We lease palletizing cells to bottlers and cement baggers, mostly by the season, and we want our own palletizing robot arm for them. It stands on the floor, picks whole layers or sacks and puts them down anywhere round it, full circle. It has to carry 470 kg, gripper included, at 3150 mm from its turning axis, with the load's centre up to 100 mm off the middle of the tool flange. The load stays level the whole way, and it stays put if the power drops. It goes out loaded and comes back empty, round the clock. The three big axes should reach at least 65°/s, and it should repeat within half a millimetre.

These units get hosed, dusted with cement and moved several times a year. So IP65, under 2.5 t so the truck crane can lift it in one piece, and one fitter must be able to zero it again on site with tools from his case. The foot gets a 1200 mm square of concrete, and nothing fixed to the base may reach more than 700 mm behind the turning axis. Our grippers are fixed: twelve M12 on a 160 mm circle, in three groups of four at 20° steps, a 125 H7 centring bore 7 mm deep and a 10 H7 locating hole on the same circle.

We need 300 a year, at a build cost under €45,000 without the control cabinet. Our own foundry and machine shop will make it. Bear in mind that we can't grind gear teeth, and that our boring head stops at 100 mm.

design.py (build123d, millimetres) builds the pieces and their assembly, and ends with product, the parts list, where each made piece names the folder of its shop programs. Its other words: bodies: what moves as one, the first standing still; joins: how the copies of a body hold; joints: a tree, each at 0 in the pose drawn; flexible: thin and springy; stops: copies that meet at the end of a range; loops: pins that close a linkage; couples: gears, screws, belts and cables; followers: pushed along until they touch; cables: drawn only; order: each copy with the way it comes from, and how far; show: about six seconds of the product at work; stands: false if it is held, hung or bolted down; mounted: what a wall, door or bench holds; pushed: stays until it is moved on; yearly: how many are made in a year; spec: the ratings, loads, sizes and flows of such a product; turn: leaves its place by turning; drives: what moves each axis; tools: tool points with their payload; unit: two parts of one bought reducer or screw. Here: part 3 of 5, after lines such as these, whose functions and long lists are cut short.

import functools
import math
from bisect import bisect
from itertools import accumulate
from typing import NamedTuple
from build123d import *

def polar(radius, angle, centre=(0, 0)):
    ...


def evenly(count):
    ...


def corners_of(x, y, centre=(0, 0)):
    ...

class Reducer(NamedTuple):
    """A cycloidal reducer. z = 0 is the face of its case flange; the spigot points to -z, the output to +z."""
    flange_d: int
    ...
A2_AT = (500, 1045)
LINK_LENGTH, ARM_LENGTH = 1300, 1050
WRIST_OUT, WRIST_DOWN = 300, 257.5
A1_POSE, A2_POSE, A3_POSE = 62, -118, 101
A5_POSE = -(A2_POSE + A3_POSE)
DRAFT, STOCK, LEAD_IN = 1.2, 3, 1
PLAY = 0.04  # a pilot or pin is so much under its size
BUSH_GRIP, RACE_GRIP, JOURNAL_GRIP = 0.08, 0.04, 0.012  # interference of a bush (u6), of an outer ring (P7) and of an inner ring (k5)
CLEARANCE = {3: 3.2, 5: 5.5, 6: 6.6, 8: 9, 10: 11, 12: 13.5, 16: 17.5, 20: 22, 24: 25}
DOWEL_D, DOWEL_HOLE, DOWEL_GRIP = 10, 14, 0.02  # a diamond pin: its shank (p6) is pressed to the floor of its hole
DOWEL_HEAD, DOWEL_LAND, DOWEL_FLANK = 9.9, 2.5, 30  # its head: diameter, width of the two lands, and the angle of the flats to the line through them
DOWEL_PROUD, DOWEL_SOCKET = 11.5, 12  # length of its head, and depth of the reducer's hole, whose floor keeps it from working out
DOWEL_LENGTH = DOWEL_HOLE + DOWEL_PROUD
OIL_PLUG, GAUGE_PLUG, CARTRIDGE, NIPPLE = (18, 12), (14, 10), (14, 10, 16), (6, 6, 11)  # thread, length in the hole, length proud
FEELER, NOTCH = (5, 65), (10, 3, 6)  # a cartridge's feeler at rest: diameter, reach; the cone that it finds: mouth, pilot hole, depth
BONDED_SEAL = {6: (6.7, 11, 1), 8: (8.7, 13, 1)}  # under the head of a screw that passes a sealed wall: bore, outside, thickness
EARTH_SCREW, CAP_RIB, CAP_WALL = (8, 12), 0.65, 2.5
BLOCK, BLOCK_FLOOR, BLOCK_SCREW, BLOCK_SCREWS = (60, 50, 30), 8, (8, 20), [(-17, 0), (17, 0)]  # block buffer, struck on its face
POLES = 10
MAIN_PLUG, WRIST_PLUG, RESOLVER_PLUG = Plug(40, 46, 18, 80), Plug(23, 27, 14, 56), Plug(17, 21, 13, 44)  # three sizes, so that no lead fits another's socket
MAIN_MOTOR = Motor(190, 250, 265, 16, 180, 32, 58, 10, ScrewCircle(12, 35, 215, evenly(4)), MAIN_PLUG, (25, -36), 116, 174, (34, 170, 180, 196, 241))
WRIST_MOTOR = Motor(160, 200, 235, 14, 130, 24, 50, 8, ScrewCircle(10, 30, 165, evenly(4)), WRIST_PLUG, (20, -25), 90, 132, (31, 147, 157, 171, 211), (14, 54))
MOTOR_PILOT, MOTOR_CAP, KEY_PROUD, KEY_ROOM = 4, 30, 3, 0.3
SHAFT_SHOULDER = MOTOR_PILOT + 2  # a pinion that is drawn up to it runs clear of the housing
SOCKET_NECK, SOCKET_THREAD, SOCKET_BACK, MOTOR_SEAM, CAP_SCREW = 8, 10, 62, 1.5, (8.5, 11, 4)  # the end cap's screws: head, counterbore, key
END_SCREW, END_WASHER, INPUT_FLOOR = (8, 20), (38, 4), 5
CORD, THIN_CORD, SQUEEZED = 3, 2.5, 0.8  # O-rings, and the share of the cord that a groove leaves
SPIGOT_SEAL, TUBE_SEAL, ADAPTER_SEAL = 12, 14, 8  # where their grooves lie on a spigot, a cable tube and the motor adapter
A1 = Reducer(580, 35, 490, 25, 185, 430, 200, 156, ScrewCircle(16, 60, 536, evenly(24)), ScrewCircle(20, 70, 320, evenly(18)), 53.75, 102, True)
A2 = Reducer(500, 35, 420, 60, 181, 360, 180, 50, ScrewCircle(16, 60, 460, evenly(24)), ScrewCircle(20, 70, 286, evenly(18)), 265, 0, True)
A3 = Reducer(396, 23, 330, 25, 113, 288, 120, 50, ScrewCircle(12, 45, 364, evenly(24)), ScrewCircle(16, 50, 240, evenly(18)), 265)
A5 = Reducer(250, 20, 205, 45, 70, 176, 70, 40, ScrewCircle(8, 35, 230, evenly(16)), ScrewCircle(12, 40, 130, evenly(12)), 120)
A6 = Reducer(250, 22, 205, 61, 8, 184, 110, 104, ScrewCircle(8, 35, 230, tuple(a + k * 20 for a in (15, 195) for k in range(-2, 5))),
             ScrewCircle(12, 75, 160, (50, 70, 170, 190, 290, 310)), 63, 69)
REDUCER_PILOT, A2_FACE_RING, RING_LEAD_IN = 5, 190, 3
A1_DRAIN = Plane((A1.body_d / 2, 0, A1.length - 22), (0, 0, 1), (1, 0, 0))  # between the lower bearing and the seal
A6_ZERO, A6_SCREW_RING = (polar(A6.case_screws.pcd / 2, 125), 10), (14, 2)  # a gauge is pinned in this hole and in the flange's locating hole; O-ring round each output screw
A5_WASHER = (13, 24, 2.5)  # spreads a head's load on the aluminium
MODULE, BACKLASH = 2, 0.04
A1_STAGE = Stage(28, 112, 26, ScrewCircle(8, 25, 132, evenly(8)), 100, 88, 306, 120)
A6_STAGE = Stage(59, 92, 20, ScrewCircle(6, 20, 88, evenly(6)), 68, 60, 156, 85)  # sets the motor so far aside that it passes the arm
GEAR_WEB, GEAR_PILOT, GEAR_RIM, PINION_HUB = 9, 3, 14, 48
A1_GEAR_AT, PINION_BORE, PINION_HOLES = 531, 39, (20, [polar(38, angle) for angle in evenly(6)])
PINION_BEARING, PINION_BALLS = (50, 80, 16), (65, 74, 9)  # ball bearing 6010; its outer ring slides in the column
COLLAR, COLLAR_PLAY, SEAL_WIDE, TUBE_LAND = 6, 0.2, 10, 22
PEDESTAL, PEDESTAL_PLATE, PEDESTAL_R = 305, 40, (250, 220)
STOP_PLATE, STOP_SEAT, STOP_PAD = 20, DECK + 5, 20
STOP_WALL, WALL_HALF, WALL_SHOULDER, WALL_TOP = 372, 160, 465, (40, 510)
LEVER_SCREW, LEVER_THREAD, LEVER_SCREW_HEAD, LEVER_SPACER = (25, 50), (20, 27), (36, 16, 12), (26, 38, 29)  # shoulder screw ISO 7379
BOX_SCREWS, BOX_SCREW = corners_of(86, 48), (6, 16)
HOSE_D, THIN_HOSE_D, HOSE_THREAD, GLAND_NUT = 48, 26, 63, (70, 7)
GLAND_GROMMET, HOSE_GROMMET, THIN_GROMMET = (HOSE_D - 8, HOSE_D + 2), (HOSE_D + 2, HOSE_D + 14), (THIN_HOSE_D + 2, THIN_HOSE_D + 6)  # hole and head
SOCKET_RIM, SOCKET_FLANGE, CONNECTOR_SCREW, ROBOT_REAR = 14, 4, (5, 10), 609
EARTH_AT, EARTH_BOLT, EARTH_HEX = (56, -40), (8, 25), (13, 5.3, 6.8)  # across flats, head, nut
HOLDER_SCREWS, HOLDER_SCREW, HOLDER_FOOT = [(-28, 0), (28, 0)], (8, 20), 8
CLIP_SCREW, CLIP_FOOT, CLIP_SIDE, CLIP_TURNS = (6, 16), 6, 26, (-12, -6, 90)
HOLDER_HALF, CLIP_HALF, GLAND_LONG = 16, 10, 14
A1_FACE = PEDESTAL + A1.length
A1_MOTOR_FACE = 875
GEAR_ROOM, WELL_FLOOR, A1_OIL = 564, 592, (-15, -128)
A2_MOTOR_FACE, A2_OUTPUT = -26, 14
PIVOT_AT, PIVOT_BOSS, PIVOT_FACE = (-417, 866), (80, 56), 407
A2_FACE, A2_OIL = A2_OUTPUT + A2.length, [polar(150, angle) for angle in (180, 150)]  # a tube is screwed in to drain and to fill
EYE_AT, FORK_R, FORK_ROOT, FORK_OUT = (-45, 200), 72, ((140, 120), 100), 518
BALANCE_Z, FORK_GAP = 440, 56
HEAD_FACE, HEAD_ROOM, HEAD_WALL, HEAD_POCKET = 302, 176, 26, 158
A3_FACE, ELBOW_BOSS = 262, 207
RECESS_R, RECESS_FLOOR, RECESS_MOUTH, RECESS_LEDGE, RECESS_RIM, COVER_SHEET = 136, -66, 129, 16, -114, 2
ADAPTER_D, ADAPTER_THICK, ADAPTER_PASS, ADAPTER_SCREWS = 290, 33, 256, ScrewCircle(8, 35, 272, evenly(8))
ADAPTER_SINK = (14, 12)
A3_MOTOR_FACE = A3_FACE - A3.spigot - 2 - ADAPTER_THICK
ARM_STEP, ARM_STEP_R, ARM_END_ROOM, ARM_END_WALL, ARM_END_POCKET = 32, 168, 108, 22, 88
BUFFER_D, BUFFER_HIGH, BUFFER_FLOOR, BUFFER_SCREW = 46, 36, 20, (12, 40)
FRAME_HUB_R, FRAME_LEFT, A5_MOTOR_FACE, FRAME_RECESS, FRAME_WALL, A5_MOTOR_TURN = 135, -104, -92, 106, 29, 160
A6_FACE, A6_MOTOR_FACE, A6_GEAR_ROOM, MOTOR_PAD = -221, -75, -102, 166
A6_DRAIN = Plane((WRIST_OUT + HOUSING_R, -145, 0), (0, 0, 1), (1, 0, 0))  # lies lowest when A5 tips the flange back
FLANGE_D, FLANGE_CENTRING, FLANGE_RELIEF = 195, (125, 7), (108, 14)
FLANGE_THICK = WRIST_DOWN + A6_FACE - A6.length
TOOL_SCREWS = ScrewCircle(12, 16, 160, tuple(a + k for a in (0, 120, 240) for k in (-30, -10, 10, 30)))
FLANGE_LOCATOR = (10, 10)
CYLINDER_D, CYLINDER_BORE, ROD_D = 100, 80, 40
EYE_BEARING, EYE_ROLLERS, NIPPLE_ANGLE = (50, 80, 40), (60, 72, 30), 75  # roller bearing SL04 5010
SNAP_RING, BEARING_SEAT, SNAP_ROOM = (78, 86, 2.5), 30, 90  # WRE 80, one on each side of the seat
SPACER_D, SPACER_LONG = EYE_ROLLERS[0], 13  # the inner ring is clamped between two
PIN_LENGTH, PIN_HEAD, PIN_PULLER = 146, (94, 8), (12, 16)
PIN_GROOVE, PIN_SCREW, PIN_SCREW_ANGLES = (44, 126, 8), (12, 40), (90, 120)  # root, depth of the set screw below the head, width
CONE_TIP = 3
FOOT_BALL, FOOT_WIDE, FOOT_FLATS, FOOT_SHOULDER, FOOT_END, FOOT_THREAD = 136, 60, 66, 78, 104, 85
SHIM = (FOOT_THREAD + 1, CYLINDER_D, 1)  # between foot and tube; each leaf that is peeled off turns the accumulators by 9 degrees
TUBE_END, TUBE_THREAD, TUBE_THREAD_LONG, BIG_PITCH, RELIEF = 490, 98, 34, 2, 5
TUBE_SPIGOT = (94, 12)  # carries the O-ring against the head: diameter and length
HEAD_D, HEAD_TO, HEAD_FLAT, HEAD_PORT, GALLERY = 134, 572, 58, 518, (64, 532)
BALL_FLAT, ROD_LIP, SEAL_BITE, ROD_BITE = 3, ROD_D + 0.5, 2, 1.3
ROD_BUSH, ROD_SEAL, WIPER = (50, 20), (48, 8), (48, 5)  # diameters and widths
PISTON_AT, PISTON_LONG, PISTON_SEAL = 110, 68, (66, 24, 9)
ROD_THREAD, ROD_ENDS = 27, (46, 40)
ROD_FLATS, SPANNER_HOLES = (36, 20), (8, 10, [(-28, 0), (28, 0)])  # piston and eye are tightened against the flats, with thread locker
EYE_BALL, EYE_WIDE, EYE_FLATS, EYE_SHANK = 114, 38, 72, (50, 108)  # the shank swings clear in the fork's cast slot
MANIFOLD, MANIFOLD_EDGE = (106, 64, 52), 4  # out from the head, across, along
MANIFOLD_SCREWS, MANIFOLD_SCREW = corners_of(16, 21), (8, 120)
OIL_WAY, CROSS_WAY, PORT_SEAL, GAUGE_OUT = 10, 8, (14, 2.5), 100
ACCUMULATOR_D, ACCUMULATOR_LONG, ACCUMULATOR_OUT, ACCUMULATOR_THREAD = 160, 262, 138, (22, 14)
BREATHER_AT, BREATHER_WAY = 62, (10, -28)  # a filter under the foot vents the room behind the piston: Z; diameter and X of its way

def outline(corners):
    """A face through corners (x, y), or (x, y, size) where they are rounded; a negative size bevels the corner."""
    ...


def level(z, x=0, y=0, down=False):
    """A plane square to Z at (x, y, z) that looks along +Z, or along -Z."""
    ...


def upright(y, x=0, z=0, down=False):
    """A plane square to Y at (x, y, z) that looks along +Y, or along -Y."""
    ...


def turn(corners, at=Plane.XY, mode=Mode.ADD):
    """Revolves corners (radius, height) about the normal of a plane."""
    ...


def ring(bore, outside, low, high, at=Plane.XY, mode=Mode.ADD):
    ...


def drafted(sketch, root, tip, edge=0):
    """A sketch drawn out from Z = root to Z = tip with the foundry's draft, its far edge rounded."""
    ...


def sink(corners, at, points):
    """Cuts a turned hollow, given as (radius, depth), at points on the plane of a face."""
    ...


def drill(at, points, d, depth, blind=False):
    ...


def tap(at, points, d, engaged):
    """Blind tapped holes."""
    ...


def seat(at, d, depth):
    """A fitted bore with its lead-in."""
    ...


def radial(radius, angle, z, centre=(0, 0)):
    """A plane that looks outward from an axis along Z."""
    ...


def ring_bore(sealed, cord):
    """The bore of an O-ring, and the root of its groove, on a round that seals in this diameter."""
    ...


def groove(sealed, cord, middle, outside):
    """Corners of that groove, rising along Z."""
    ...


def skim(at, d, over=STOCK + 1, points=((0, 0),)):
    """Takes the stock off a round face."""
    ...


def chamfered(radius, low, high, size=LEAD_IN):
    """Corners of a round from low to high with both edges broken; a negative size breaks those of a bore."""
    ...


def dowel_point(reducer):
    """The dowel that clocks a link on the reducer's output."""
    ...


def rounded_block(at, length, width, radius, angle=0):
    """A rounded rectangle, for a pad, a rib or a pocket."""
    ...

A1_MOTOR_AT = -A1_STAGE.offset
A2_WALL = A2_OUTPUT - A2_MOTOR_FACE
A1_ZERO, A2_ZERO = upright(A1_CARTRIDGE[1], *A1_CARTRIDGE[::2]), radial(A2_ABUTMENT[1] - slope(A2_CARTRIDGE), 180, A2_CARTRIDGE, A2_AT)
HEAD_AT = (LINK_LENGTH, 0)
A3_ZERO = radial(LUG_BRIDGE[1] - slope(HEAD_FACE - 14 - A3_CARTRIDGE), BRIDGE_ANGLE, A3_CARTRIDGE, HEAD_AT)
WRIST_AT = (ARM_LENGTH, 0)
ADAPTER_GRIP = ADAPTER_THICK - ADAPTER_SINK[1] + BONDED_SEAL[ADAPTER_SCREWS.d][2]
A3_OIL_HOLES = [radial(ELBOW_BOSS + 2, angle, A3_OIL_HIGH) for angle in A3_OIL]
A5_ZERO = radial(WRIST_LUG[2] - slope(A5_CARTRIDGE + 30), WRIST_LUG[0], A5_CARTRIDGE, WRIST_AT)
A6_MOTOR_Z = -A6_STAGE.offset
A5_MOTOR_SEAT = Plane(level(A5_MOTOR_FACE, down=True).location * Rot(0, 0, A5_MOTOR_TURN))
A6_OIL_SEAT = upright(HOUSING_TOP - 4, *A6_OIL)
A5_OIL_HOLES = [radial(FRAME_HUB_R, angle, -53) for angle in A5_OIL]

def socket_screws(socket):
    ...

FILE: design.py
# ---------------------------------------------------------------- drive pieces

def make_motor_adapter():
    """Carries the A3 motor inside the elbow, and closes the reducer's oil room. Its bore takes an IEC FF215 pilot."""
    outside, screws = (ADAPTER_D - PLAY) / 2, MAIN_MOTOR.screws
    with BuildPart() as adapter:
        rim = chamfered(outside, 0, ADAPTER_THICK)
        turn([*rim[:2], *groove(ADAPTER_D, CORD, ADAPTER_SEAL, outside), *rim[2:], *chamfered(MAIN_MOTOR.pilot / 2, ADAPTER_THICK, 0, -LEAD_IN)])
        tap(level(0, down=True), screws.points(), screws.d, screws.length - MAIN_MOTOR.flange)
        drill(level(ADAPTER_THICK), ADAPTER_SCREWS.points(), CLEARANCE[ADAPTER_SCREWS.d], ADAPTER_THICK)
        drill(level(ADAPTER_THICK), ADAPTER_SCREWS.points(), *ADAPTER_SINK)
    return adapter.part


def gear_outline(teeth):
    """Involute teeth of 20 degrees, one of them on +X."""
    pitch = MODULE * teeth / 2
    base, tip, root = pitch * math.cos(math.radians(20)), pitch + MODULE, pitch - 1.25 * MODULE

    def half(radius):
        involute = [math.tan(a) - a for a in (math.radians(20), math.acos(min(base / radius, 1)))]
        return math.degrees((math.pi * MODULE / 2 - BACKLASH) / (2 * pitch) + involute[0] - involute[1])

    low, step = max(base, root), 360 / teeth
    with BuildLine() as tooth:
        for side in (-1, 1):
            ThreePointArc(*(polar(r, side * half(r)) for r in (low, (2 * low + tip) / 3, tip)))
            if low > root:
                Line(*(polar(r, side * half(low)) for r in (root, low)))
        Line(*(polar(tip, side * half(tip)) for side in (-1, 1)))
        Line(polar(root, half(low)), polar(root, step - half(low)))
    return Face(Wire([edge.rotate(Axis.Z, k * step) for k in range(teeth) for edge in tooth.edges()]))


def pinion_length(motor):
    return motor.shaft_length - SHAFT_SHOULDER + 1


A1_PINION_LENGTH, A1_PINION_WIDE = A1_MOTOR_FACE - SHAFT_SHOULDER - A1_GEAR_AT + 2, GEAR_ROOM - A1_GEAR_AT + 4
A1_PINION_SOCKET = A1_PINION_LENGTH - pinion_length(MAIN_MOTOR)
PINION_JOURNAL, PINION_RUN_OUT = PINION_BEARING[0] + JOURNAL_GRIP, A1_PINION_WIDE + PINION_BEARING[2] + 2


def keyway(motor, low, high, mode=Mode.SUBTRACT, reach=KEY_PROUD + KEY_ROOM, play=0.0):
    """A DIN 6885 key or keyway on +X."""
    extrude(level(low, (motor.shaft_d / 2 + reach) / 2) * outline(corners_of((motor.shaft_d / 2 + reach) / 2, (motor.key - play) / 2)), high - low, mode=mode)


def make_a1_pinion():
    """Teeth from z = 0, then the seat of its bearing; the hollow shaft ends on the shoulder of the motor's shaft."""
    journal, shaft, length = PINION_JOURNAL / 2, PINION_HUB / 2, A1_PINION_LENGTH
    with BuildPart() as gear:
        extrude(gear_outline(A1_STAGE.pinion), A1_PINION_WIDE, dir=(0, 0, 1))
        turn([(0, 1), (journal, 1), (journal, PINION_RUN_OUT), (shaft, PINION_RUN_OUT + 4), *chamfered(shaft, 0, length, 0.5)[2:], (0, length)])
        turn([(0, 0), (PINION_BORE / 2, 0), (PINION_BORE / 2, A1_PINION_SOCKET), (MAIN_MOTOR.shaft_d / 2, A1_PINION_SOCKET),
              *chamfered(MAIN_MOTOR.shaft_d / 2, 0, length, -0.5)[2:], (0, length)], mode=Mode.SUBTRACT)
        keyway(MAIN_MOTOR, A1_PINION_SOCKET - 1, length)
    return gear.part


def make_a6_pinion():
    """Teeth from z = 0; the hub ends on the shoulder of the motor's shaft. Holes lighten the disc."""
    hub, length = PINION_HUB / 2, pinion_length(WRIST_MOTOR)
    with BuildPart() as gear:
        extrude(gear_outline(A6_STAGE.pinion), A6_STAGE.width + 2, dir=(0, 0, 1))
        turn([(0, 1), (hub, 1), *chamfered(hub, 0, length, 0.5)[2:], (0, length)])
        turn([(0, 0), *chamfered(WRIST_MOTOR.shaft_d / 2, 0, length, -0.5), (0, length)], mode=Mode.SUBTRACT)
        keyway(WRIST_MOTOR, 0, length)
        drill(level(length), PINION_HOLES[1], PINION_HOLES[0], length)
    return gear.part


def centre_gear(stage, reducer):
    """Sits on the reducer's hollow input, with its screw heads on the web, sunk inside the rim."""
    with BuildPart() as gear:
        extrude(gear_outline(stage.wheel), stage.width, dir=(0, 0, 1))
        drill(level(stage.width), [(0, 0)], MODULE * stage.wheel - 2 * GEAR_RIM, stage.width - GEAR_PILOT - GEAR_WEB)
        drill(level(stage.width), [(0, 0)], stage.tube_d + 6, stage.width)
        drill(level(0, down=True), [(0, 0)], reducer.input_d, GEAR_PILOT)
        drill(level(stage.width), stage.screws.points(), CLEARANCE[stage.screws.d], stage.width)
    return gear.part


COLLAR_HIGH, COLLAR_WIDE = COLLAR - COLLAR_PLAY, COLLAR - 0.5


def cable_tube(stage, reducer):
    """Keeps the oil from the cables. Its collar is shut in under the reducer's output, in whose bore a land centres it and carries its O-ring."""
    outside, land = stage.tube_d / 2, (reducer.hollow - PLAY) / 2
    with BuildPart() as tube:
        turn([*chamfered(outside + COLLAR_WIDE, 0, COLLAR_HIGH, 0.5), (land, COLLAR_HIGH), *groove(reducer.hollow, THIN_CORD, TUBE_SEAL, land), (land, TUBE_LAND - 2), (outside, TUBE_LAND),
              (outside, stage.tube_length - 3), (outside - 1, stage.tube_length), *chamfered(stage.tube_bore / 2, stage.tube_length, 0, -LEAD_IN)])
    return tube.part


def make_a1_centre_gear():
    return centre_gear(A1_STAGE, A1)


def make_a6_centre_gear():
    return centre_gear(A6_STAGE, A6)


def make_a1_cable_tube():
    return cable_tube(A1_STAGE, A1)


def make_a6_cable_tube():
    return cable_tube(A6_STAGE, A6)


def make_end_washer():
    with BuildPart() as washer:
        ring(CLEARANCE[END_SCREW[0]], END_WASHER[0], 0, END_WASHER[1])
    return washer.part


def reducer_levels(reducer):
    """Heights in a reducer: the planets' underside, the hold flange from and to, and the start of the output flange."""
    low = -reducer.spigot + 6 * reducer.capped
    return [low + round(share * (reducer.length - low)) for share in (0.01, 0.15, 0.33, 0.66)]


A6_SCREW_IN = A6.output_screws.length - (A6.length - reducer_levels(A6)[1])
A6_RING_SEAT = (A6_SCREW_RING[0] + 2.2 * A6_SCREW_RING[1], SQUEEZED * A6_SCREW_RING[1])

def make_tool_flange():
    """z = 0 lies on the reducer; the tool's face is at +z."""
    face, back = level(FLANGE_THICK), level(0, down=True)
    with BuildPart() as flange:
        turn([(A6_STAGE.tube_bore / 2, 0), *chamfered((FLANGE_D - PLAY) / 2, 0, FLANGE_THICK), (A6_STAGE.tube_bore / 2, FLANGE_THICK)])
        seat(face, *FLANGE_CENTRING)
        drill(face, [(0, 0)], *FLANGE_RELIEF)
        tap(face, TOOL_SCREWS.points(), TOOL_SCREWS.d, TOOL_SCREWS.length)
        drill(face, [(TOOL_SCREWS.pcd / 2, 0)], FLANGE_LOCATOR[0], FLANGE_LOCATOR[1] + 1, blind=True)
        seat(back, A6.pilot, REDUCER_PILOT + 1)
        drill(back, [(0, 0)], A6_STAGE.tube_d + 2 * COLLAR, REDUCER_PILOT + COLLAR)
        tap(back, A6.output_screws.points(), A6.output_screws.d, A6_SCREW_IN)
        drill(back, A6.output_screws.points(), *A6_RING_SEAT)
        drill(back, [dowel_point(A6)], DOWEL_D, DOWEL_HOLE, blind=True)
    return flange.part


# ---------------------------------------------------------------- counterbalance

SHORTEST = round(math.dist(PIVOT_AT, A2_AT) - math.hypot(*EYE_AT))  # from pin to pin, with the link arm upright
ROD_FROM = PISTON_AT + PISTON_LONG - ROD_ENDS[0]
ROD_LENGTH = SHORTEST - EYE_SHANK[1] + ROD_ENDS[1] - ROD_FROM
THREAD_TO, HEAD_SEAL = TUBE_END - TUBE_SPIGOT[1], TUBE_END - TUBE_SPIGOT[1] / 2
TUBE_SHOULDER = THREAD_TO - TUBE_THREAD_LONG
HEAD_FROM, ROD_SEAL_TO = TUBE_SHOULDER + 2, GALLERY[1] + ROD_BUSH[1] + ROD_SEAL[1]


def nipple_seat(ball):
    way = Vector(0, 0, 1).rotate(Axis.Y, NIPPLE_ANGLE)
    return Plane(way * ball / 2, (0, 1, 0), way)


def ball_end(ball, neck, flats_to, wide):
    """A ball with a neck along +Z, milled flat on both sides, bored for its bearing and snap rings and tapped for a grease nipple."""
    radius, back = ball / 2, BALL_FLAT - ball / 2
    with BuildSketch(Plane.XZ) as half:
        Circle(radius)
        add(outline(neck))
        add(outline([(0, back), (ball, back), (ball, 200), (0, 200)]), mode=Mode.INTERSECT)
    revolve(half.sketch, Axis.Z)
    for down in (False, True):
        side = upright(wide / 2 * (-1 if down else 1), down=down)
        extrude(Plane.XY.offset(-ball) * outline(corners_of(ball, ball / 2, (0, (wide + ball) / 2 * (-1 if down else 1)))), ball + flats_to, mode=Mode.SUBTRACT)
        drill(side, [(0, 0)], SNAP_ROOM, (wide - BEARING_SEAT) / 2)
        seat(side.offset((BEARING_SEAT - wide) / 2), EYE_BEARING[1] - RACE_GRIP, BEARING_SEAT)
    drill(nipple_seat(ball), [(0, 0)], NIPPLE[0], radius)


def male_end(thread, shoulder, end):
    """Corners of a threaded end, from its shoulder past the relief to the chamfer."""
    way, root = (1 if end > shoulder else -1), thread / 2 - 1.5
    return [(root, shoulder), (root, shoulder + way * RELIEF), (thread / 2, shoulder + way * RELIEF), (thread / 2, end - way * 1.5), (root, end)]


FOOT_NECK, BREATHER_PORT = FOOT_SHOULDER - SHIM[2], radial(CYLINDER_D / 2, 180, BREATHER_AT)
BREATHER_DEEP = FOOT_END - BREATHER_AT + BREATHER_WAY[0] / 2


def make_cylinder_foot():
    with BuildPart() as foot:
        ball_end(FOOT_BALL, [(0, 0), (CYLINDER_D / 2, 0), (CYLINDER_D / 2, FOOT_NECK), *male_end(FOOT_THREAD, FOOT_NECK, FOOT_END), (0, FOOT_END)], FOOT_FLATS, FOOT_WIDE)
        drill(level(FOOT_END), [(BREATHER_WAY[1], 0)], BREATHER_WAY[0], BREATHER_DEEP, blind=True)
        tap(BREATHER_PORT, [(0, 0)], GAUGE_PLUG[0], GAUGE_PLUG[1] + 4)
    return foot.part


def make_rod_eye():
    """Its shank points to +Z."""
    with BuildPart() as eye:
        ball_end(EYE_BALL, [(0, 0), (EYE_SHANK[0] / 2, 0), *chamfered(EYE_SHANK[0] / 2, 0, EYE_SHANK[1])[2:], (0, EYE_SHANK[1])], EYE_FLATS, EYE_WIDE)
        tap(level(EYE_SHANK[1]), [(0, 0)], ROD_THREAD, ROD_ENDS[1])
    return eye.part


def make_cylinder_tube():
    outside, bore, relief, spigot = CYLINDER_D / 2, CYLINDER_BORE / 2, FOOT_END + 2, TUBE_SPIGOT[0] / 2 - PLAY
    with BuildPart() as tube:
        turn([(FOOT_THREAD / 2 + 0.5, FOOT_SHOULDER), (outside, FOOT_SHOULDER), (outside, TUBE_SHOULDER), *male_end(TUBE_THREAD, TUBE_SHOULDER, THREAD_TO), (spigot, THREAD_TO),
              *groove(TUBE_SPIGOT[0], THIN_CORD, HEAD_SEAL, spigot), *chamfered(spigot, 0, TUBE_END, 0.5)[2:],
              (bore + 1, TUBE_END), (bore, TUBE_END - 3), (bore, relief + RELIEF), (FOOT_THREAD / 2 + 0.5, relief + RELIEF), (FOOT_THREAD / 2 + 0.5, relief), (FOOT_THREAD / 2, relief),
              (FOOT_THREAD / 2, FOOT_SHOULDER + 0.5)])
    return tube.part


HEAD_FLATS = [Plane((side * HEAD_FLAT, 0, HEAD_PORT), (0, 0, 1), (side, 0, 0)) for side in (1, -1)]


def make_cylinder_head():
    thread, lip, bush, seal, spigot = TUBE_THREAD / 2, ROD_LIP / 2, ROD_BUSH[0] / 2, ROD_SEAL[0] / 2, TUBE_SPIGOT[0] / 2
    with BuildPart() as head:
        turn([(thread + 0.5, HEAD_FROM), *chamfered(HEAD_D / 2, HEAD_FROM, HEAD_TO, 3), (WIPER[0] / 2, HEAD_TO), (WIPER[0] / 2, HEAD_TO - WIPER[1]), (lip, HEAD_TO - WIPER[1]),
              (lip, ROD_SEAL_TO), (seal, ROD_SEAL_TO), (seal, GALLERY[1] + ROD_BUSH[1]), (bush, GALLERY[1] + ROD_BUSH[1]), (bush, GALLERY[1] + LEAD_IN), (bush + LEAD_IN, GALLERY[1]),
              (GALLERY[0] / 2, GALLERY[1]), (GALLERY[0] / 2, TUBE_END), (spigot, TUBE_END), (spigot, THREAD_TO + 3.5), (spigot + 1, THREAD_TO + 1), (thread + 0.5, THREAD_TO + 1),
              (thread + 0.5, THREAD_TO + 1 - RELIEF), (thread, THREAD_TO + 1 - RELIEF), (thread, HEAD_FROM + 0.5)])
        for flat in HEAD_FLATS:
            skim(flat, 3 * HEAD_D, 20)
            drill(flat, [(0, 0)], OIL_WAY, HEAD_FLAT - 20)
            tap(flat, MANIFOLD_SCREWS, MANIFOLD_SCREW[0], MANIFOLD_SCREW[1] - MANIFOLD[0])
    return head.part


def make_piston():
    """Its thread is blind, so that no oil passes along it."""
    outside, (root, at, wide) = CYLINDER_BORE / 2 - PLAY, PISTON_SEAL
    with BuildPart() as piston:
        ends = chamfered(outside, 0, PISTON_LONG)
        turn([(0, 0), *ends[:2], (outside, at), (root / 2, at), (root / 2, at + wide), (outside, at + wide), *ends[2:], (0, PISTON_LONG)])
        tap(level(PISTON_LONG), [(0, 0)], ROD_THREAD, ROD_ENDS[0])
        drill(level(0, down=True), SPANNER_HOLES[2], *SPANNER_HOLES[:2], blind=True)
    return piston.part


def make_piston_rod():
    outside, shoulders = ROD_D / 2 - PLAY, (ROD_ENDS[0], ROD_LENGTH - ROD_ENDS[1])
    with BuildPart() as rod:
        turn([(0, 0), *male_end(ROD_THREAD, shoulders[0], 0)[::-1], *chamfered(outside, *shoulders), *male_end(ROD_THREAD, shoulders[1], ROD_LENGTH), (0, ROD_LENGTH)])
        for side in (-1, 1):
            extrude(level(shoulders[1] - ROD_FLATS[1]) * outline(corners_of(ROD_D / 2, ROD_D / 2, (0, side * (ROD_FLATS[0] + ROD_D) / 2))), ROD_FLATS[1], mode=Mode.SUBTRACT)
    return rod.part


GROOVE_FROM = -PIN_GROOVE[1] - CONE_TIP / 2 + 0.5
SLEEVE_LONG = FORK_OUT - BALANCE_Z - EYE_BEARING[2] / 2


def make_balance_pin():
    """z = 0 is the underside of its head. The cone of a set screw bears on the groove's flank and draws it down on the spacers; the thread takes a puller."""
    shank, root, wide = (EYE_BEARING[0] - PLAY) / 2, PIN_GROOVE[0] / 2, PIN_GROOVE[2]
    with BuildPart() as pin:
        turn([(0, -PIN_LENGTH), (shank - 1, -PIN_LENGTH), (shank, 3 - PIN_LENGTH), (shank, GROOVE_FROM + root - shank), (root, GROOVE_FROM), (root, GROOVE_FROM + wide),
              (shank, GROOVE_FROM + wide), (shank, 0), *chamfered(PIN_HEAD[0] / 2, 0, PIN_HEAD[1]), (0, PIN_HEAD[1])])
        tap(level(PIN_HEAD[1]), [(0, 0)], *PIN_PULLER)
    return pin.part


def pin_spacer(length):
    with BuildPart() as spacer:
        turn([*chamfered((SPACER_D - PLAY) / 2, 0, length, 0.5), *chamfered(EYE_BEARING[0] / 2, length, 0, -0.5)])
    return spacer.part


def make_bearing_spacer():
    return pin_spacer(SPACER_LONG)


def make_fork_sleeve():
    """Slides in the fork's outer cheek, so that the pin clamps the bearing without bending the fork."""
    return pin_spacer(SLEEVE_LONG)


ACCUMULATOR_PORT = Plane((-MANIFOLD[2] / 2, 0, ACCUMULATOR_OUT - HEAD_FLAT), (0, 1, 0), (-1, 0, 0))
SIDE_PORTS = [upright(side * MANIFOLD[1] / 2, 0, GAUGE_OUT - HEAD_FLAT, side < 0) for side in (1, -1)]
OIL_WAY_DEEP = ACCUMULATOR_OUT - HEAD_FLAT + 4
PORT_GROOVE = (PORT_SEAL[0] - 0.5, PORT_SEAL[0] + 2 * PORT_SEAL[1] + 1.5, SQUEEZED * PORT_SEAL[1])


def make_manifold():
    """Leads the oil from the head to one accumulator. z = 0 lies on the head, X along the cylinder."""
    with BuildPart() as block:
        with BuildSketch():
            RectangleRounded(MANIFOLD[2], MANIFOLD[1], MANIFOLD_EDGE)
        extrude(amount=MANIFOLD[0])
        drill(level(MANIFOLD[0]), MANIFOLD_SCREWS, CLEARANCE[MANIFOLD_SCREW[0]], MANIFOLD[0])
        drill(level(0, down=True), [(0, 0)], OIL_WAY, OIL_WAY_DEEP, blind=True)
        ring(*PORT_GROOVE[:2], 0, PORT_GROOVE[2], mode=Mode.SUBTRACT)
        tap(ACCUMULATOR_PORT, [(0, 0)], *ACCUMULATOR_THREAD)
        drill(SIDE_PORTS[0], [(0, 0)], CROSS_WAY, MANIFOLD[1])
        for port in SIDE_PORTS:
            tap(port, [(0, 0)], *GAUGE_PLUG)
    return block.part


# ---------------------------------------------------------------- bought: servomotors

def motor_bearing_size(motor):
    return motor.shaft_d + 8, motor.shaft_d + 48, 14


def plug_places(motor):
    """Where the power plug and the resolver plug meet their sockets; both leads leave toward the flange."""
    return [upright(motor.square / 2 + SOCKET_NECK, x, motor.length - SOCKET_BACK).location for x in motor.sockets]


def motor_section(motor, sunk=0):
    with BuildSketch() as section:
        Rectangle(motor.square - 2 * sunk, motor.square - 2 * sunk)
        Rectangle(motor.screws.pcd + 4 - 2 * sunk, motor.screws.pcd + 4 - 2 * sunk, rotation=45, mode=Mode.INTERSECT)
        with Locations(*motor.screws.points()):
            Circle(motor.screws.d + 1 + sunk, mode=Mode.SUBTRACT)
    return section.sketch


def make_motor_housing(motor):
    (start, _, wall, wall_end, _), (journal, race, wide) = motor.levels, motor_bearing_size(motor)
    room, body_end, cap = motor.square / 2 - 16, motor.length - MOTOR_CAP, level(motor.length - 2)
    with BuildPart() as housing:
        with BuildSketch():
            Rectangle(motor.square, motor.square)
            Circle(motor.diagonal / 2, mode=Mode.INTERSECT)
        extrude(amount=motor.flange)
        extrude(level(motor.flange) * motor_section(motor, MOTOR_SEAM), body_end - motor.flange)
        for low, high in ((motor.flange, start), (start + MOTOR_SEAM, wall), (wall + MOTOR_SEAM, body_end)):
            extrude(level(low) * motor_section(motor), high - low)
        with BuildSketch(level(body_end)):
            RegularPolygon(motor.screws.pcd / 2 - motor.screws.d - 2 + motor.square / 20, 8, major_radius=False)
            Rectangle(motor.square - 6, motor.square - 6, mode=Mode.INTERSECT)
            with Locations(*motor.screws.points()):
                Circle(motor.screws.d + 1, mode=Mode.SUBTRACT)
        extrude(amount=MOTOR_CAP - 14)
        turn([(0, motor.length - 15), (room + 4, motor.length - 15), (room, motor.length - 2, 8), (12, motor.length - 2), (10, motor.length), (0, motor.length)])
        ring(0, motor.pilot - PLAY, -MOTOR_PILOT, 0)
        ring(motor.pilot + 1, motor.pilot + 3 * CORD, 0, SQUEEZED * CORD, mode=Mode.SUBTRACT)
        drill(level(motor.flange), motor.screws.points(), CLEARANCE[motor.screws.d], motor.flange)
        for place, plug in zip(plug_places(motor), (motor.plug, RESOLVER_PLUG)):
            ring(0, plug.thread + 2, -SOCKET_NECK - 1, 0, Plane(place))
            ring(0, plug.thread, 0, SOCKET_THREAD, Plane(place))
        with Locations(cap), PolarLocations(room - 12, 4, 45):
            add(make_ring(*CAP_SCREW[:2], -3, 1), mode=Mode.SUBTRACT)
        with BuildSketch(cap), PolarLocations(room - 12, 4, 45):
            RegularPolygon(CAP_SCREW[2] / 2, 6, major_radius=False)
        extrude(amount=-3, mode=Mode.SUBTRACT)
        turn([(0, -MOTOR_PILOT), (journal / 2 + 1, -MOTOR_PILOT), (journal / 2 + 1, 6), (race / 2, 6), (race / 2, 6 + wide), (motor.stator_d / 2, 6 + wide), (motor.stator_d / 2, wall),
              (race / 2, wall), (race / 2, wall_end), (room, wall_end), (room, motor.length - 22), (room - 20, motor.length - 22), (room - 20, motor.length - 7), (0, motor.length - 7)], mode=Mode.SUBTRACT)
    return housing.part


def make_motor_rotor(motor):
    (start, end, _, _, brake), journal = motor.levels, motor_bearing_size(motor)[0] / 2 - PLAY
    shaft, drum = (motor.shaft_d - PLAY) / 2, motor.rotor_d / 2
    with BuildPart() as rotor:
        turn([(0, -motor.shaft_length), *chamfered(shaft, -motor.shaft_length, 0)[:2], (shaft, -SHAFT_SHOULDER), (journal, -SHAFT_SHOULDER), (journal, start), (drum, start), (drum, end),
              (journal, end), (journal, brake + 2), (12, brake + 2), (12, motor.length - 9), (0, motor.length - 9)])
        if motor.rotor_holes:
            hole, circle = motor.rotor_holes
            drill(level(end), [polar(circle / 2, angle) for angle in evenly(POLES)], hole, end - start)
        keyway(motor, 5 - motor.shaft_length, -10, Mode.ADD, KEY_PROUD, PLAY)
        drill(level(-motor.shaft_length, down=True), [(0, 0)], END_SCREW[0], END_SCREW[1])
    return rotor.part


@functools.cache
def make_ring(bore, outside, low, high):
    with BuildPart() as part:
        ring(bore, outside, low, high)
    return part.part


def make_motor_stator(motor):
    (start, end, *_), bore, room = motor.levels, motor.rotor_d / 2 + 1, motor.stator_d / 2
    with BuildPart() as stator:
        turn([(bore, start + 8), (bore + 4, start + 8), (bore + 4, start - 6, 4), (room - 6, start - 6, 4), (room - 6, start + 8), (room, start + 8),
              (room, end - 8), (room - 6, end - 8), (room - 6, end + 6, 4), (bore + 4, end + 6, 4), (bore + 4, end - 8), (bore, end - 8)])
    return stator.part


def make_motor_brake(motor):
    return make_ring(motor_bearing_size(motor)[0] + 1, motor.square - 32, *motor.levels[3:])


def make_motor_resolver(motor):
    return make_ring(25, motor.square - 72, motor.length - 21, motor.length - 9)


def make_motor_bearing(motor):
    bore, outside, wide = motor_bearing_size(motor)
    return make_ring(bore, outside, 0, wide)


def motor_bearings(motor):
    return [Pos(0, 0, z) for z in (6, motor.levels[2])]


@functools.cache
def make_plug(plug):
    nut, shell = plug.d / 2, plug.d / 2 - 2
    with BuildPart() as part:
        turn([(plug.thread / 2, 0), *chamfered(nut, 0, plug.nut, 0.5), (shell - 2, plug.nut), (shell - 2, plug.high), (0, plug.high), (0, SOCKET_THREAD + 1), (plug.thread / 2, SOCKET_THREAD + 1)])
        turn([(0, -shell), (shell, -shell, 3), (shell, 0.7 * plug.length), (0.6 * shell, 0.8 * plug.length), (0.6 * shell, plug.length), (0, plug.length)], upright(0, 0, plug.high))
    return part.part


# ---------------------------------------------------------------- bought: reducers, their teeth left out

A2_PORTS = [level(-A2.spigot, x, -y, down=True) for x, y in A2_OIL]


def race_size(reducer):
    """Bore, outside diameter and width of a main bearing."""
    _, low, high, _ = reducer_levels(reducer)
    return reducer.carrier_d - 4, reducer.carrier_d + round((reducer.body_d - reducer.carrier_d) * 0.6), high - low - 2


def seal_size(reducer):
    """Free bore, outside diameter and heights of the output seal."""
    top, wide = reducer.length - (8 if reducer.length > reducer.flange else 1), reducer.spigot / 10 + 2
    return reducer.carrier_d - SEAL_BITE, race_size(reducer)[1], top - wide, top


def spigot_ring(reducer):
    return ring_bore(reducer.body_d, CORD)


def make_reducer_case(reducer):
    body, race, (_, _, high, output) = (reducer.body_d - PLAY) / 2, race_size(reducer)[1] / 2, reducer_levels(reducer)
    end = max(reducer.length - 8, reducer.flange + 0.5)
    with BuildPart() as case:
        turn([(race, -reducer.spigot), *chamfered(body, -reducer.spigot, 0)[:2], *groove(reducer.body_d, CORD, -SPIGOT_SEAL, body), (body, 0), (reducer.flange_d / 2, 0),
              (reducer.flange_d / 2, reducer.flange), (body, reducer.flange), (body, end), (race, end), (race, output), (race - 6, output), (race - 6, high), (race, high)])
        if reducer.capped:
            ring(reducer.input_d + 2 if reducer.hollow else 0, 2 * race + 2, -reducer.spigot, 5 - reducer.spigot)
        if reducer.capped and not reducer.hollow:
            for port in A2_PORTS:
                ring(0, OIL_PLUG[0] + 14, -OIL_PLUG[1], 0, port)
                drill(port, [(0, 0)], *OIL_PLUG)
        if reducer.capped and reducer.hollow:
            drill(A1_DRAIN, [(0, 0)], OIL_PLUG[0], OIL_PLUG[1] + 2)
        if reducer.length < reducer.flange:
            ring(0, FLANGE_D + 2, reducer.length - 0.5, end, mode=Mode.SUBTRACT)
            drill(level(end), [A6_ZERO[0]], A6_ZERO[1], FLANGE_LOCATOR[1])
        drill(level(reducer.flange), reducer.case_screws.points(), CLEARANCE[reducer.case_screws.d], reducer.flange)
    return case.part


def pillars(reducer, grow=0):
    """The three pillars that join a carrier's flanges, between the cranks."""
    inner, outer = reducer.input_d / 2 + 10 - grow, race_size(reducer)[0] / 2 - 1 + grow / 3
    with BuildSketch() as sketch:
        for angle in (60, 180, 300):
            add(outline([polar(inner, angle - 18 - grow), polar(outer, angle - 18 - grow), polar(outer, angle - 6), polar(outer, angle + 6), polar(outer, angle + 18 + grow), polar(inner, angle + 18 + grow)]))
    return sketch.sketch


def cranks(reducer):
    """Places of the three cranks, their diameter, and that of their planet gears."""
    inner, outer = reducer.input_d / 2 + 0.5, race_size(reducer)[0] / 2 - 2
    planet = min(outer - inner, 3 * inner)
    return [polar(inner + planet / 2, a) for a in (0, 120, 240)], round(planet * 0.4), planet


def screwed_in(reducer, wall):
    return reducer.output_screws.length - wall


def make_reducer_carrier(reducer, wall):
    _, low, high, output = reducer_levels(reducer)
    (journal, _, wide), (places, crank, _), face = race_size(reducer), cranks(reducer), level(reducer.length)
    with BuildPart() as carrier:
        ring(0, journal - 2 * PLAY, low, high)
        extrude(level(high) * pillars(reducer), output - high)
        turn([(0, output), (journal / 2 - PLAY, output), (journal / 2 - PLAY, output + wide), (reducer.carrier_d / 2, output + wide), (reducer.carrier_d / 2, reducer.length),
              (reducer.pilot / 2 - PLAY / 2, reducer.length), *chamfered((reducer.pilot - PLAY) / 2, reducer.length, reducer.length + REDUCER_PILOT, 0.5)[2:], (0, reducer.length + REDUCER_PILOT)])
        drill(level(low, down=True), [(0, 0)], reducer.input_d + (2 * PLAY if reducer.hollow else 4), output - low if not reducer.capped or reducer.hollow else reducer.length - low + REDUCER_PILOT)
        if reducer.hollow or not reducer.capped:
            drill(face.offset(REDUCER_PILOT), [(0, 0)], reducer.hollow or OIL_PLUG[0], reducer.length + REDUCER_PILOT - output)
        if reducer.hollow:
            sink([(0, 0), (reducer.hollow / 2 + LEAD_IN, 0), (reducer.hollow / 2, RING_LEAD_IN), (0, RING_LEAD_IN)], face.offset(REDUCER_PILOT), [(0, 0)])
        if reducer.capped and not reducer.hollow:
            ring(A2_FACE_RING - 1, A2_FACE_RING + 2 * CORD + 1, -SQUEEZED * CORD, 0, face, Mode.SUBTRACT)
        drill(level(low, down=True), places, crank, output - low + 6)
        drill(face, [dowel_point(reducer)], DOWEL_D, DOWEL_SOCKET)
        if wall:
            drill(face, reducer.output_screws.points(), reducer.output_screws.d, screwed_in(reducer, wall) + 5)
        else:
            drill(face, reducer.output_screws.points(), CLEARANCE[reducer.output_screws.d], reducer.length - low)
    return carrier.part


def make_reducer_gears(reducer):
    """Three planets on their cranks, and the two cycloid discs."""
    planets, low, high, output = reducer_levels(reducer)
    (places, crank, planet), middle = cranks(reducer), (high + output) / 2
    with BuildPart() as gears:
        for start, end in ((high + 1, middle - 1), (middle + 1, output - 1)):
            with BuildSketch(level(start)):
                Circle(race_size(reducer)[1] / 2 - 6.3)
                Circle(reducer.input_d / 2 + 3, mode=Mode.SUBTRACT)
                add(pillars(reducer, 1), mode=Mode.SUBTRACT)
            extrude(amount=end - start)
        for x, y in places:
            ring(0, crank, planets, output + 6, level(0, x, y))
            ring(0, planet, planets, low - 1, level(0, x, y))
    return gears.part


def make_reducer_bearing(reducer):
    bore, outside, wide = race_size(reducer)
    return make_ring(bore, outside, 0, wide)


def reducer_bearings(reducer):
    _, _, high, output = reducer_levels(reducer)
    return [Pos(0, 0, high - race_size(reducer)[2]), Pos(0, 0, output)]


def make_reducer_seal(reducer):
    return make_ring(*seal_size(reducer))


def make_input_gear(reducer, motor, reach):
    """The sun gear with its keyed socket, drawn on the motor's shaft; it ends so far from the motor's flange."""
    floor = -motor.shaft_length - INPUT_FLOOR
    with BuildPart() as gear:
        ring(0, reducer.input_d, -reach, -SHAFT_SHOULDER - 1)
        ring(0, motor.shaft_d, -motor.shaft_length, 0, mode=Mode.SUBTRACT)
        keyway(motor, -motor.shaft_length, 0)
        ring(0, CLEARANCE[END_SCREW[0]], floor, 0, mode=Mode.SUBTRACT)
        ring(0, 22, -reach - 1, floor, mode=Mode.SUBTRACT)
    return gear.part


def make_input_sleeve(reducer, stage, top):
    """The hollow sun gear of A1 and A6, which reaches up to its centre gear at z = top."""
    bore, journal, (_, _, high, output) = stage.tube_d / 2 + 2, (reducer.input_d - PLAY) / 2, reducer_levels(reducer)
    with BuildPart() as sleeve:
        turn([(bore, top), (journal, top), (journal, high + PLAY), (journal + 2.5, high + PLAY), (journal + 2.5, output - PLAY), (bore, output - PLAY)])
        drill(level(top, down=True), stage.screws.points(), stage.screws.d, stage.screws.length - GEAR_WEB + 4)
    return sleeve.part


# ---------------------------------------------------------------- bought: fittings and standard parts

@functools.cache
def make_socket_screw(d, length):
    """ISO 4762."""
    head, key = {3: (5.5, 2.5), 5: (8.5, 4), 6: (10, 5), 8: (13, 6), 10: (16, 8), 12: (18, 10), 16: (24, 14), 20: (30, 17)}[d]
    with BuildPart() as screw:
        turn([(0, -length), (d / 2 - 0.4, -length), (d / 2, 0.4 - length), (d / 2, 0), (head / 2, 0), (head / 2, 0.9 * d), (head / 2 - 0.1 * d, d), (0, d)])
        hexagon(key, 0.45 * d, d, Mode.SUBTRACT)
    return screw.part


@functools.cache
def make_button_screw(d, length):
    """ISO 7380."""
    head, high, key = {5: (9.5, 2.75, 3), 6: (10.5, 3.3, 4)}[d]
    with BuildPart() as screw:
        turn([(0, -length), (d / 2, -length), (d / 2, 0), (head / 2, 0), (head / 2, 0.5), (head * 0.36, high * 0.8), (head * 0.24, high), (0, high)])
        hexagon(key, high * 0.35, high, Mode.SUBTRACT)
    return screw.part


def make_set_screw(d, length):
    """ISO 4027."""
    with BuildPart() as screw:
        turn([(0, -length), (CONE_TIP / 2, -length), (d / 2, (d - CONE_TIP) / 2 - length), (d / 2, 0), (0, 0)])
        hexagon(d / 2, -0.7 * d, 0, Mode.SUBTRACT)
    return screw.part


def make_shoulder_screw():
    """ISO 7379; z = 0 is the end of its shoulder."""
    (d, length), (thread, engaged), (head, high, key) = LEVER_SCREW, LEVER_THREAD, LEVER_SCREW_HEAD
    with BuildPart() as screw:
        turn([(0, -engaged), *male_end(thread, 0, -engaged)[::-1], ((d - PLAY) / 2, 0), ((d - PLAY) / 2, length), *chamfered(head / 2, length, length + high), (0, length + high)])
        hexagon(key, length + high / 2, length + high, Mode.SUBTRACT)
    return screw.part


def make_washer(bore, outside, thick):
    return make_ring(bore, outside, 0, thick)


def hexagon(across, low, high, mode=Mode.ADD):
    with BuildSketch(level(low)) as flats:
        RegularPolygon(across / 2, 6, major_radius=False)
    extrude(flats.sketch, high - low, mode=mode)


def make_earth_bolt():
    """ISO 4017."""
    (d, length), (across, high, _) = EARTH_BOLT, EARTH_HEX
    with BuildPart() as bolt:
        hexagon(across, 0, high)
        turn([(0, 0), (0.6 * across, 0), (0.6 * across, 0.85 * high), (across / 2, high), (0, high)], mode=Mode.INTERSECT)
        ring(0, d, -length, 0)
    return bolt.part


@functools.cache
def make_nut(d, across, high):
    with BuildPart() as part:
        hexagon(across, 0, high)
        turn([(d / 2, 0), *chamfered(0.6 * across, 0, high, 0.16 * high), (d / 2, high)], mode=Mode.INTERSECT)
    return part.part


@functools.cache
def make_dowel():
    """The head, from z = 0, bears on its lands at +Y and -Y. They clock the reducer's output, and along X its pilot alone places it."""
    head, shank, land = DOWEL_HEAD / 2, (DOWEL_D + DOWEL_GRIP) / 2, DOWEL_LAND / 2
    corner = math.sqrt(head ** 2 - land ** 2)
    with BuildPart() as dowel:
        turn([(0, 0), *chamfered(head, 0, DOWEL_PROUD)[:2], (head, DOWEL_PROUD), (shank, DOWEL_PROUD), *chamfered(shank, 0, DOWEL_LENGTH)[2:], (0, DOWEL_LENGTH)])
        with BuildSketch(), PolarLocations(0, 2):
            add(outline([(land, -corner), (DOWEL_D, -corner), (DOWEL_D, corner), (land, corner), (land + corner * math.tan(math.radians(DOWEL_FLANK)), 0)]))
        extrude(amount=DOWEL_PROUD, mode=Mode.SUBTRACT)
    return dowel.part


@functools.cache
def make_o_ring(bore, cord):
    with BuildPart() as seal:
        Torus((bore + cord) / 2, cord / 2)
    return seal.part


@functools.cache
def make_screw_plug(d, length):
    """DIN 906."""
    with BuildPart() as plug:
        ring(0, d, -length, 0)
        hexagon(d / 2, -length / 2, 0, Mode.SUBTRACT)
    return plug.part


@functools.cache
def make_cartridge():
    """A spring holds its feeler at least 3 clear of the other link; the zeroing probe pushes it out into the notch."""
    (d, length, proud), (feeler, reach) = CARTRIDGE, FEELER
    with BuildPart() as cartridge:
        hexagon(d + 3, 2, proud / 2)
        turn([(0, -reach), (feeler / 2, feeler / 2 - reach), (feeler / 2, -length), (d / 2, -length), (d / 2, proud, 2), (0, proud)])
    return cartridge.part


def make_sealing_cap(hole, head, ways=()):
    """Pushed into a hole, which squeezes its rib; with ways for cables it is a grommet."""
    with BuildPart() as cap:
        turn([(0, -12), (hole / 2 - 1, -12), (hole / 2, -9), (hole / 2 + CAP_RIB, -7), (hole / 2 + CAP_RIB, -3), (hole / 2, -2.5), (hole / 2, 0), (head / 2, 0), (head / 2, 4, 3), (head / 8 + 2, 5), (head / 8, 3),
              (0, 2)])
        if not ways:
            ring(0, hole - 2 * CAP_WALL, -12, 0, mode=Mode.SUBTRACT)
        for x, y, d in ways:
            drill(level(5), [(x, y)], d, 17)
    return cap.part


def make_grease_nipple():
    """DIN 71412 A."""
    d, length, proud = NIPPLE
    with BuildPart() as nipple:
        hexagon(d + 1, 0, 3)
        turn([(0, -length), (d / 2, -length), (d / 2, 3), (2.2, 5), (2.2, 6.5), (3.25, 8), (2, proud), (0, proud)])
    return nipple.part


def make_bearing_ring(size, rolling, outer, grooved=False):
    """The inner ring with its balls or rollers, or the outer ring, whose track holds them. z = 0 is the middle."""
    (bore, outside, wide), (race, track, rollers) = size, rolling
    with BuildPart() as part:
        if outer:
            ring(race + PLAY, outside, -wide / 2, wide / 2)
            ring(bore, track + PLAY, -rollers / 2 - PLAY, rollers / 2 + PLAY, mode=Mode.SUBTRACT)
            for side in (-1, 1) * grooved:
                ring(SNAP_RING[0], SNAP_RING[1], side * BEARING_SEAT / 2, side * (BEARING_SEAT / 2 + SNAP_RING[2] + 0.2), mode=Mode.SUBTRACT)
        else:
            ring(bore, race, -wide / 2, wide / 2)
            ring(bore, track, -rollers / 2, rollers / 2)
    return part.part


@functools.cache
def make_snap_ring():
    with BuildPart() as snap:
        ring(*SNAP_RING[:2], 0, SNAP_RING[2])
        extrude(outline(corners_of(SNAP_RING[1] / 4, 2, (SNAP_RING[1] / 2, 0))), SNAP_RING[2], mode=Mode.SUBTRACT)
    return snap.part


@functools.cache
def make_block_buffer():
    with BuildPart() as block:
        extrude(rounded_block((0, 0), *BLOCK[:2], 4), BLOCK[2])
        fillet(block.edges().group_by(Axis.Z)[-1], 2)
        drill(level(BLOCK[2]), BLOCK_SCREWS, 15, BLOCK[2] - BLOCK_FLOOR)
        drill(level(BLOCK_FLOOR), BLOCK_SCREWS, CLEARANCE[BLOCK_SCREW[0]], BLOCK_FLOOR)
    return block.part


@functools.cache
def make_buffer():
    with BuildPart() as buffer:
        hole = CLEARANCE[BUFFER_SCREW[0]] / 2
        turn([(hole, 0), (BUFFER_D / 2, 0), (BUFFER_D / 2, BUFFER_HIGH, 5), (10, BUFFER_HIGH), (10, BUFFER_FLOOR), (hole, BUFFER_FLOOR)])
    return buffer.part


HOLDER_HIGH, CLIP_HIGH = HOLDER_FOOT + 10 + HOSE_D / 2, 5 + THIN_HOSE_D / 2


@functools.cache
def make_hose_holder():
    """The hose runs along X."""
    with BuildPart() as holder:
        extrude(rounded_block((0, 0), 80, 36, 8), HOLDER_FOOT)
        extrude(rounded_block((0, 0), 30, 36, 2), HOLDER_HIGH)
        ring(0, HOSE_D + 20, -HOLDER_HALF, HOLDER_HALF, Plane((0, 0, HOLDER_HIGH), (0, 1, 0), (1, 0, 0)))
        ring(0, HOSE_GROMMET[0], -HOLDER_HALF - 1, HOLDER_HALF + 1, Plane((0, 0, HOLDER_HIGH), (0, 1, 0), (1, 0, 0)), Mode.SUBTRACT)
        drill(level(HOLDER_FOOT), HOLDER_SCREWS, CLEARANCE[8], HOLDER_FOOT)
    return holder.part


@functools.cache
def make_hose_clip():
    """The thin hose runs along X, beside the screw."""
    with BuildPart() as clip:
        extrude(rounded_block((0, CLIP_SIDE / 2 - 4), 18, CLIP_SIDE + 10, 3), CLIP_FOOT)
        ring(0, THIN_HOSE_D + 9, -CLIP_HALF, CLIP_HALF, Plane((0, CLIP_SIDE, CLIP_HIGH), (0, 1, 0), (1, 0, 0)))
        ring(0, THIN_GROMMET[0], -CLIP_HALF - 1, CLIP_HALF + 1, Plane((0, CLIP_SIDE, CLIP_HIGH), (0, 1, 0), (1, 0, 0)), Mode.SUBTRACT)
        drill(level(CLIP_FOOT), [(0, 0)], CLEARANCE[6], CLIP_FOOT)
    return clip.part


def make_hose_gland():
    with BuildPart() as gland:
        hexagon(76, 0, 10)
        turn([(0, -GLAND_LONG), (HOSE_THREAD / 2, -GLAND_LONG), (HOSE_THREAD / 2, 0), (36, 0), (36, 34, 4), (0, 34)])
        ring(0, HOSE_D + 2, 4, 34, mode=Mode.SUBTRACT)
        ring(0, GLAND_GROMMET[0], -GLAND_LONG, 4, mode=Mode.SUBTRACT)
    return gland.part


def make_connector(socket, high):
    """A panel connector with its hood, where the controller's cable plugs in."""
    (_, wide, tall), flange = socket, SOCKET_FLANGE
    with BuildPart() as housing:
        extrude(rounded_block((0, 0), wide + 2 * SOCKET_RIM, tall + 2 * SOCKET_RIM, 5), flange)
        extrude(level(-14) * rounded_block((0, 0), wide - 2, tall - 2, 4), 44)
        add(drafted(rounded_block((0, 0), wide + 2, tall + 2, 8), 30, high, 5))
        drill(level(flange), socket_screws(((0, 0), wide, tall)), CLEARANCE[5], flange)
    return housing.part


@functools.cache
def make_accumulator():
    """z = 0 bears on the manifold."""
    radius, (thread, length) = ACCUMULATOR_D / 2, ACCUMULATOR_THREAD
    with BuildPart() as vessel:
        hexagon(41, 0, 20)
        turn([(5, -length), (thread / 2, -length), (thread / 2, 0), (19, 0), (19, 26), (radius, 40, 64), (radius, 132), (radius + 1.5, 135), (radius, 138), (radius, ACCUMULATOR_LONG - 30, 64),
              (17, ACCUMULATOR_LONG - 16), (17, ACCUMULATOR_LONG, 3), (0, ACCUMULATOR_LONG), (0, ACCUMULATOR_LONG - 30)])
        turn([(0, -length), (5, -length), (5, 36), (radius - 7, 47, 57), (radius - 7, ACCUMULATOR_LONG - 37, 57), (0, ACCUMULATOR_LONG - 25)], mode=Mode.SUBTRACT)
    return vessel.part


def make_gauge():
    with BuildPart() as gauge:
        hexagon(17, 0, 14)
        turn([(0, -GAUGE_PLUG[1]), (GAUGE_PLUG[0] / 2, -GAUGE_PLUG[1]), (GAUGE_PLUG[0] / 2, 14), (32, 14, 4), (32, 38), (34, 38), (34, 44, 2), (29, 44), (29, 42), (0, 42)])
    return gauge.part


def make_valve(across, proud):
    with BuildPart() as valve:
        hexagon(across, 0, 14)
        turn([(0, -GAUGE_PLUG[1]), (GAUGE_PLUG[0] / 2, -GAUGE_PLUG[1]), (GAUGE_PLUG[0] / 2, 14), (10, 14), (10, proud, 3), (0, proud)])
    return valve.part


def make_breather():
    (d, length), cap = GAUGE_PLUG, 15
    with BuildPart() as breather:
        hexagon(19, 1, 10)
        turn([(4, -length), (d / 2, -length), (d / 2, 10), (cap, 10), (cap, 30, 4), (0, 30), (0, 24), (4, 24)])
    return breather.part

# ---------------------------------------------------------------- places

A3_AT = polar(LINK_LENGTH, -A2_POSE, A2_AT)
EYE_ON_COLUMN = polar(math.hypot(*EYE_AT), math.degrees(math.atan2(*EYE_AT[::-1])) - A2_POSE, A2_AT)
BALANCE_LENGTH = math.dist(PIVOT_AT, EYE_ON_COLUMN)
BALANCE_ANGLE = math.degrees(math.atan2(EYE_ON_COLUMN[1] - PIVOT_AT[1], EYE_ON_COLUMN[0] - PIVOT_AT[0]))
DRAWN_OUT = BALANCE_LENGTH - SHORTEST
FLIP = Rot(180, 0, 0)

BASE = Rot(0, 0, A1_POSE - 90)
COLUMN = Plane((0, 0, 0), (-1, 0, 0), (0, 1, 0)).location
LINK = COLUMN * Pos(*A2_AT) * Rot(0, 0, -A2_POSE)
ARM = COLUMN * Pos(*A3_AT) * Rot(0, 0, A5_POSE)
WRIST = COLUMN * Pos(*polar(ARM_LENGTH, A5_POSE, A3_AT))
CYLINDER = COLUMN * Plane((*PIVOT_AT, BALANCE_Z), (*polar(1, BALANCE_ANGLE + 90), 0), (*polar(1, BALANCE_ANGLE), 0)).location


def on(frame, plane):
    return frame * plane.location


def spots(frame, points, z=0):
    return [frame * Pos(x, y, z) for x, y in points]


class Drive(NamedTuple):
    """Where the reducer's case and carrier and the motor of an axis lie, and the wall that the output screws pass with their washers."""
    reducer: Reducer
    case: Location
    carrier: Location
    motor: Location
    wall: float

    def bearings(self):
        return [self.case * place for place in reducer_bearings(self.reducer)]

    def case_screws(self):
        return spots(self.case, self.reducer.case_screws.points(), self.reducer.flange)

    def output_screws(self):
        if self.wall:
            return spots(self.carrier, self.reducer.output_screws.points(), self.reducer.length + self.wall)
        return [place * FLIP for place in spots(self.carrier, self.reducer.output_screws.points(), reducer_levels(self.reducer)[1])]


def under(screws, washer):
    return [place * Pos(0, 0, -washer[2]) for place in screws]


ADAPTER_SCREW_SEAL, BOX_SEAL, EARTH_SEAL = (BONDED_SEAL[d] for d in (ADAPTER_SCREWS.d, BOX_SCREW[0], EARTH_BOLT[0]))
A6_AXIS = on(WRIST, upright(A6_FACE, WRIST_OUT, down=True))
DRIVES = D1, D2, D3, D5, D6 = (
    Drive(A1, on(COLUMN, upright(A1_FACE, down=True)), on(BASE, level(A1_FACE, down=True)), on(COLUMN, upright(A1_MOTOR_FACE, A1_MOTOR_AT)) * Rot(0, 0, 90), PEDESTAL_PLATE),
    Drive(A2, on(LINK, level(A2_FACE, down=True)), on(COLUMN, level(A2_FACE, *A2_AT, down=True)), on(COLUMN, level(A2_MOTOR_FACE, *A2_AT, down=True)), A2_WALL),
    Drive(A3, on(ARM, level(A3_FACE)), on(LINK, level(A3_FACE, *HEAD_AT)), on(ARM, level(A3_MOTOR_FACE, down=True)) * Rot(0, 0, -90), HEAD_WALL),
    Drive(A5, WRIST, on(ARM, level(0, *WRIST_AT)), on(WRIST, A5_MOTOR_SEAT), ARM_END_WALL + A5_WASHER[2]),
    Drive(A6, A6_AXIS, A6_AXIS, on(WRIST, upright(A6_MOTOR_FACE, WRIST_OUT, A6_MOTOR_Z)) * Rot(0, 0, 90), 0))
MAIN_MOTORS, WRIST_MOTORS = [D1.motor, D2.motor, D3.motor], [D5.motor, D6.motor]
MOTORS = [(place, MAIN_MOTOR) for place in MAIN_MOTORS] + [(place, WRIST_MOTOR) for place in WRIST_MOTORS]
PLUGS = [[place * socket for socket in plug_places(motor)] for place, motor in MOTORS]
A1_ROTOR = D1.motor * Rot(0, 0, 180 / A1_STAGE.pinion)
A1_PINION, A6_PINION = A1_ROTOR * Pos(0, 0, -SHAFT_SHOULDER - A1_PINION_LENGTH), D6.motor * Pos(0, 0, -SHAFT_SHOULDER - pinion_length(WRIST_MOTOR))
PINION_BEARING_PLACE = A1_PINION * Pos(0, 0, A1_PINION_WIDE + PINION_BEARING[2] / 2)
END_WASHERS = [A1_PINION * Pos(0, 0, A1_PINION_SOCKET) * FLIP, A6_PINION * FLIP]
INPUT_FLOORS = [place * Pos(0, 0, -motor.shaft_length - INPUT_FLOOR) * FLIP for place, motor in MOTORS[1:4]]
A6_GEAR_AT = A6_MOTOR_FACE - WRIST_MOTOR.shaft_length
A1_GEAR, A6_GEAR = on(COLUMN, upright(A1_GEAR_AT)), on(WRIST, upright(A6_GEAR_AT, WRIST_OUT))
A1_SLEEVE_TOP, A6_SLEEVE_TOP = A1_FACE - A1_GEAR_AT - GEAR_PILOT, A6_FACE - A6_GEAR_AT - GEAR_PILOT
A2_REACH = A2_FACE + A2.spigot - 6 - A2_MOTOR_FACE
A3_REACH = MAIN_MOTOR.shaft_length + INPUT_FLOOR + END_SCREW[0]
A5_REACH = reducer_levels(A5)[1] - 1 - A5_MOTOR_FACE
A1_TUBE, A6_TUBE = (drive.carrier * Pos(0, 0, drive.reducer.length + REDUCER_PILOT + COLLAR) * FLIP for drive in (D1, D6))
ADAPTER, TOOL_FLANGE, ELBOW_COVER = on(ARM, level(A3_MOTOR_FACE)), A6_AXIS * Pos(0, 0, A6.length), on(ARM, level(RECESS_FLOOR, down=True))
ADAPTER_SCREW_PLACES = spots(ADAPTER, ADAPTER_SCREWS.points(), ADAPTER_GRIP)
OIL_PLUGS = [on(COLUMN, upright(WELL_FLOOR, *A1_OIL)), on(D1.case, A1_DRAIN), *(on(D2.case, port) for port in A2_PORTS),
             D3.carrier * Pos(0, 0, A3.length + REDUCER_PILOT), *(on(ARM, hole.offset(-2)) for hole in A3_OIL_HOLES),
             D5.carrier * Pos(0, 0, A5.length + REDUCER_PILOT), *(on(WRIST, hole.offset(-1)) for hole in A5_OIL_HOLES),
             on(WRIST, A6_OIL_SEAT), on(WRIST, A6_DRAIN.offset(-1))]
CARTRIDGES = [on(COLUMN, A1_ZERO), on(COLUMN, A2_ZERO), on(LINK, A3_ZERO), on(ARM, A5_ZERO)]
STOP_FRAME, STOP_WALL_PLACE = BASE * Pos(0, 0, STOP_SEAT), on(BASE, Plane((STOP_WALL, 0, 0), (0, 1, 0), (1, 0, 0)))
